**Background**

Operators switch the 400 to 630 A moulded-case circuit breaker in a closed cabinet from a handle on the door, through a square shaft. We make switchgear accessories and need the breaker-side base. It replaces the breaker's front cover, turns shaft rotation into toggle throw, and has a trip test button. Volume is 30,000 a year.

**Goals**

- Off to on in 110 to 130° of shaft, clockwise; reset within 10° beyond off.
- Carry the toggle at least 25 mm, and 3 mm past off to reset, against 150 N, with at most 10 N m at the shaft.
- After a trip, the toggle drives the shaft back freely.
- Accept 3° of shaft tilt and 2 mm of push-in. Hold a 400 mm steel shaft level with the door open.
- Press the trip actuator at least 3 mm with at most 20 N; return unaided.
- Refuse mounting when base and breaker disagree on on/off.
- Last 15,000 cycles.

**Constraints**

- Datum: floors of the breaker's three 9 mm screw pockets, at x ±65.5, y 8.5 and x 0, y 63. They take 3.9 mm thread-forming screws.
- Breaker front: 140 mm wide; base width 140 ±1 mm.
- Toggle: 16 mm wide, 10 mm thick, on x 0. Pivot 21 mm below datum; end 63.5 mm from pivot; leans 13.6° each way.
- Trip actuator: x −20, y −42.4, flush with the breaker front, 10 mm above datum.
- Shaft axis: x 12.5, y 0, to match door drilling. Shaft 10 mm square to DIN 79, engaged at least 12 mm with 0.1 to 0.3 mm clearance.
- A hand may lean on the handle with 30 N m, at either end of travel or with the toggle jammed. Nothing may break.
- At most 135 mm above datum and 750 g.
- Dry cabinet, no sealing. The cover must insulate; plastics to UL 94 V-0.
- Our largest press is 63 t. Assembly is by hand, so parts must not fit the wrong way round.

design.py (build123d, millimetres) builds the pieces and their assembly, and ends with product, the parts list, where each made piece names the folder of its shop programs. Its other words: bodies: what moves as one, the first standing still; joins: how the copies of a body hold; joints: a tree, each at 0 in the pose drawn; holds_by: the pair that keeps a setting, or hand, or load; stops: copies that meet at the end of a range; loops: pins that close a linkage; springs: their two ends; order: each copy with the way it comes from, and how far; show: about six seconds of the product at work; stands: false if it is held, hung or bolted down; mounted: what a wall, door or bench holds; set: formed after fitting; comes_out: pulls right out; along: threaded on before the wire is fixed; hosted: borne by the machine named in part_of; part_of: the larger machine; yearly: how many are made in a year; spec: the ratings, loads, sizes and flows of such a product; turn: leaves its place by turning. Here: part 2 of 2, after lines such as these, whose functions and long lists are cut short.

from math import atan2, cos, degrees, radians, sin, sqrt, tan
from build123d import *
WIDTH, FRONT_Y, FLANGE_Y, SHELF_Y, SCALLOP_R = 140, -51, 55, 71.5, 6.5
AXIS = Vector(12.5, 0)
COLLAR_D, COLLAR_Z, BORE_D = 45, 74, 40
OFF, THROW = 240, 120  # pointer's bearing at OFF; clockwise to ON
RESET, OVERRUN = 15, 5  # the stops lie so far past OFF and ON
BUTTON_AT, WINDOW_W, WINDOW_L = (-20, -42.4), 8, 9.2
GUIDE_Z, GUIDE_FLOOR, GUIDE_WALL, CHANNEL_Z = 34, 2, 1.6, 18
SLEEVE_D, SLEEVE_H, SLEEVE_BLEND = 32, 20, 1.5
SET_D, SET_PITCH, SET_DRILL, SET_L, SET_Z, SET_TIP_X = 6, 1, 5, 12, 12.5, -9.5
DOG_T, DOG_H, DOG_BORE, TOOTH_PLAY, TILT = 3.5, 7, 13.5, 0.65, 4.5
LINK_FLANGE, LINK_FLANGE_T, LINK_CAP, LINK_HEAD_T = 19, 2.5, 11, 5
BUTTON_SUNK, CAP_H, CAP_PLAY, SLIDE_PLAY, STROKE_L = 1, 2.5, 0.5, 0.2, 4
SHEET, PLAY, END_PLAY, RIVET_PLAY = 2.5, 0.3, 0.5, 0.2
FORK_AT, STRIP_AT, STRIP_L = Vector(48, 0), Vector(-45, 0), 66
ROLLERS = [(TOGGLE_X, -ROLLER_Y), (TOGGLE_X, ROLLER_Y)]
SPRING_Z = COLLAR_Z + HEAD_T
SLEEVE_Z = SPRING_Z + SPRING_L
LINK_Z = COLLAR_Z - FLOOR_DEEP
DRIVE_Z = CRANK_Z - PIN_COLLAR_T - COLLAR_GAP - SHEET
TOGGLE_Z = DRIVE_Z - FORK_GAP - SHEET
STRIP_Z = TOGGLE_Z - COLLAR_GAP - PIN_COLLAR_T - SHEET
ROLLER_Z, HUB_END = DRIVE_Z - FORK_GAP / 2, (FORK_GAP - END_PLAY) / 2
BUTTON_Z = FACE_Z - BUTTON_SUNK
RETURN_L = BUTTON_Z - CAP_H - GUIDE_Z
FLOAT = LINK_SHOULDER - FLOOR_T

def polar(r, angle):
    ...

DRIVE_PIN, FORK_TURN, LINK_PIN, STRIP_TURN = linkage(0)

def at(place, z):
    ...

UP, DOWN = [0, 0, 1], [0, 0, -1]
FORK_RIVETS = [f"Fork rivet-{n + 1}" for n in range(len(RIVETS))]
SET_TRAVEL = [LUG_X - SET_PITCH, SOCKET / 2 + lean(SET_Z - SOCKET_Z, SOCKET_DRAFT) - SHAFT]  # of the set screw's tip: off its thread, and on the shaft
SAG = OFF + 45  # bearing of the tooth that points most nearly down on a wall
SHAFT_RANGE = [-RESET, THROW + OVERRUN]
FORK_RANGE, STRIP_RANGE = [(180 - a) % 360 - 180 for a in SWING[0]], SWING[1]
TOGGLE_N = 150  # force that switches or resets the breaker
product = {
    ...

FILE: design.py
    "joints": [
        # The head runs greased. The breaker's over-centre spring holds each position and drives it back on a trip
        {"name": "shaft", "type": "hinge", "on": "housing", "moves": "head", "at": at(AXIS, COLLAR_Z), "axis": DOWN, "range": SHAFT_RANGE, "holds_by": "load"},
        # The sleeve rocks like this toward any side, and has 3 degrees of play each way in its teeth
        {"name": "coupling", "type": "turn-slide", "on": "head", "moves": "sleeve", "at": at(AXIS - polar(LINK_FLANGE / 2, SAG), LINK_Z),
         "axis": DOWN, "about": polar(1, SAG + 90), "range": {"slide": [0, FLOAT], "turn": [0, TILT]}},
        # Its travel ends on the fitter's 10 mm shaft, which it presses on the anvil rib
        {"name": "clamp", "type": "screw", "on": "sleeve", "moves": "set screw", "at": at(AXIS, SLEEVE_Z + SET_Z), "axis": polar(1, OFF),
         "pitch": SET_PITCH, "range": [round(360 * (x - SET_TIP_X) / SET_PITCH) for x in SET_TRAVEL], "comes_out": True},
        {"name": "fork", "type": "hinge", "on": "housing", "moves": "fork", "at": at(FORK_AT, TOGGLE_Z), "axis": DOWN, "range": FORK_RANGE},
        *[{"name": f"roller {n}", "type": "hinge", "on": "fork", "moves": f"roller {n}", "at": at(FORK_AT + Vector(place).rotate(Axis.Z, FORK_TURN), ROLLER_Z), "axis": UP}
          for n, place in enumerate(ROLLERS, 1)],
        {"name": "strip", "type": "hinge", "on": "housing", "moves": "strip", "at": at(STRIP_AT, STRIP_Z), "axis": UP, "range": STRIP_RANGE},
        {"name": "trip", "type": "slide", "on": "housing", "moves": "button", "at": at(BUTTON_AT, BUTTON_Z), "axis": DOWN, "range": [0, STROKE_L]},
    ],
    "loops": [
        {"between": ["fork", "head"], "type": "slot", "at": at(DRIVE_PIN, DRIVE_Z + SHEET / 2), "axis": UP, "along": polar(1, FORK_TURN)},
        {"between": ["fork", "strip"], "type": "slot", "at": at(LINK_PIN, TOGGLE_Z + SHEET / 2), "axis": UP, "along": polar(1, FORK_TURN)},
    ],
    "stops": [
        *[{"joint": "shaft", "at": end, "between": ["Crank plate-1", "Housing-1"]} for end in SHAFT_RANGE],
        {"joint": "coupling.slide", "at": 0, "between": ["Link screw-1", "Driving head-1"]},
        {"joint": "coupling.slide", "at": FLOAT, "between": ["Sleeve-1", "Driving head-1"]},
        {"joint": "coupling.turn", "at": TILT, "between": ["Sleeve-1", "Driving head-1"]},
        *[{"joint": "trip", "at": end, "between": ["Trip button-1", "Housing-1"]} for end in (0, STROKE_L)],
    ],
    "springs": [
        {"copy": "Centring spring-1", "from": ["head", at(AXIS, SPRING_Z)], "to": ["sleeve", at(AXIS, SLEEVE_Z)]},
        {"copy": "Button spring-1", "from": ["housing", at(BUTTON_AT, GUIDE_Z)], "to": ["button", at(BUTTON_AT, GUIDE_Z + RETURN_L)]},
    ],

    "order": [
        {"put": ["Housing-1"]},
        {"put": ["Spindle insert-1", "Spindle insert-2"], "from": DOWN, "travel": 65},
        {"group": "coupling", "steps": [
            {"put": ["Driving head-1"]},
            {"put": ["Centring spring-1"], "from": UP, "travel": 10},
            {"put": ["Sleeve-1"], "from": UP, "travel": 40},  # a fixture holds it down against the spring
            {"put": ["Link screw-1"], "from": DOWN, "travel": 35},
            {"put": ["Set screw-1"], "from": polar(-1, OFF), "travel": 15},
        ]},
        {"put": ["@coupling"], "from": UP, "travel": 30},
        {"group": "crank", "steps": [{"put": ["Crank plate-1"]}, {"put": ["Pin-1"], "from": DOWN, "travel": 10}]},
        {"put": ["@crank"], "from": DOWN, "travel": 65},
        {"put": ["Crank screw-1", "Crank screw-2"], "from": DOWN, "travel": 70},
        {"group": "fork", "steps": [
            {"put": ["Fork drive plate-1"]},
            {"put": FORK_RIVETS, "from": DOWN, "travel": 10},
            {"put": ["Toggle roller-1", "Toggle roller-2"], "from": DOWN, "travel": 25},
            {"put": ["Fork toggle plate-1"], "from": DOWN, "travel": 10},
        ]},
        {"put": ["@fork"], "from": DOWN, "travel": 55},
        {"put": ["Fork spindle-1"], "from": DOWN, "travel": 65},
        {"group": "strip", "steps": [{"put": ["Blocking strip-1"]}, {"put": ["Pin-2"], "from": UP, "travel": 10}]},
        {"put": ["@strip"], "from": DOWN, "travel": 45},
        {"put": ["Strip spindle-1"], "from": DOWN, "travel": 50},
        {"put": ["Button spring-1"], "from": UP, "travel": 35},
        {"put": ["Trip button-1"], "from": UP, "travel": 60},
        {"put": ["Mounting screw-1", "Mounting screw-2", "Mounting screw-3"], "from": UP, "travel": 70},
    ],
    "show": [
        {"move": {"shaft": THROW}, "seconds": 1.5},
        {"move": {"trip": STROKE_L}, "seconds": 0.6},
        {"move": {"shaft": THROW / 2, "trip": 0}, "seconds": 0.5},
        {"move": {"shaft": -RESET}, "seconds": 1},
        {"move": {"shaft": 0}, "seconds": 0.4},
        {"move": {"coupling.turn": TILT}, "seconds": 0.7},
        {"move": {"coupling.turn": 0}, "seconds": 0.3},
        {"move": {"coupling.slide": FLOAT}, "seconds": 0.6},
        {"move": {"coupling.slide": 0}, "seconds": 0.3},
    ],
    "spec": {
        "size": [WIDTH, SHELF_Y - FRONT_Y, SLEEVE_Z + SLEEVE_H],
        "grams": 680,
        "loads": [{"joint": "shaft", "newton_metres": 10}, {"joint": "trip", "newtons": 20}, {"on": "Toggle roller-1", "newtons": TOGGLE_N, "way": [0, 1, 0]}],
        # The toggle lies on the breaker's centre line
        "work": [{"drive": "shaft", "by": "hand", "out": "fork", "travel": FORK_RANGE[1] - FORK_RANGE[0], "newtons": TOGGLE_N * FORK_AT.X}],
    },
    "stands": False,
    "mounted": ["Housing-1"],
    "part_of": "moulded-case circuit breaker",
}
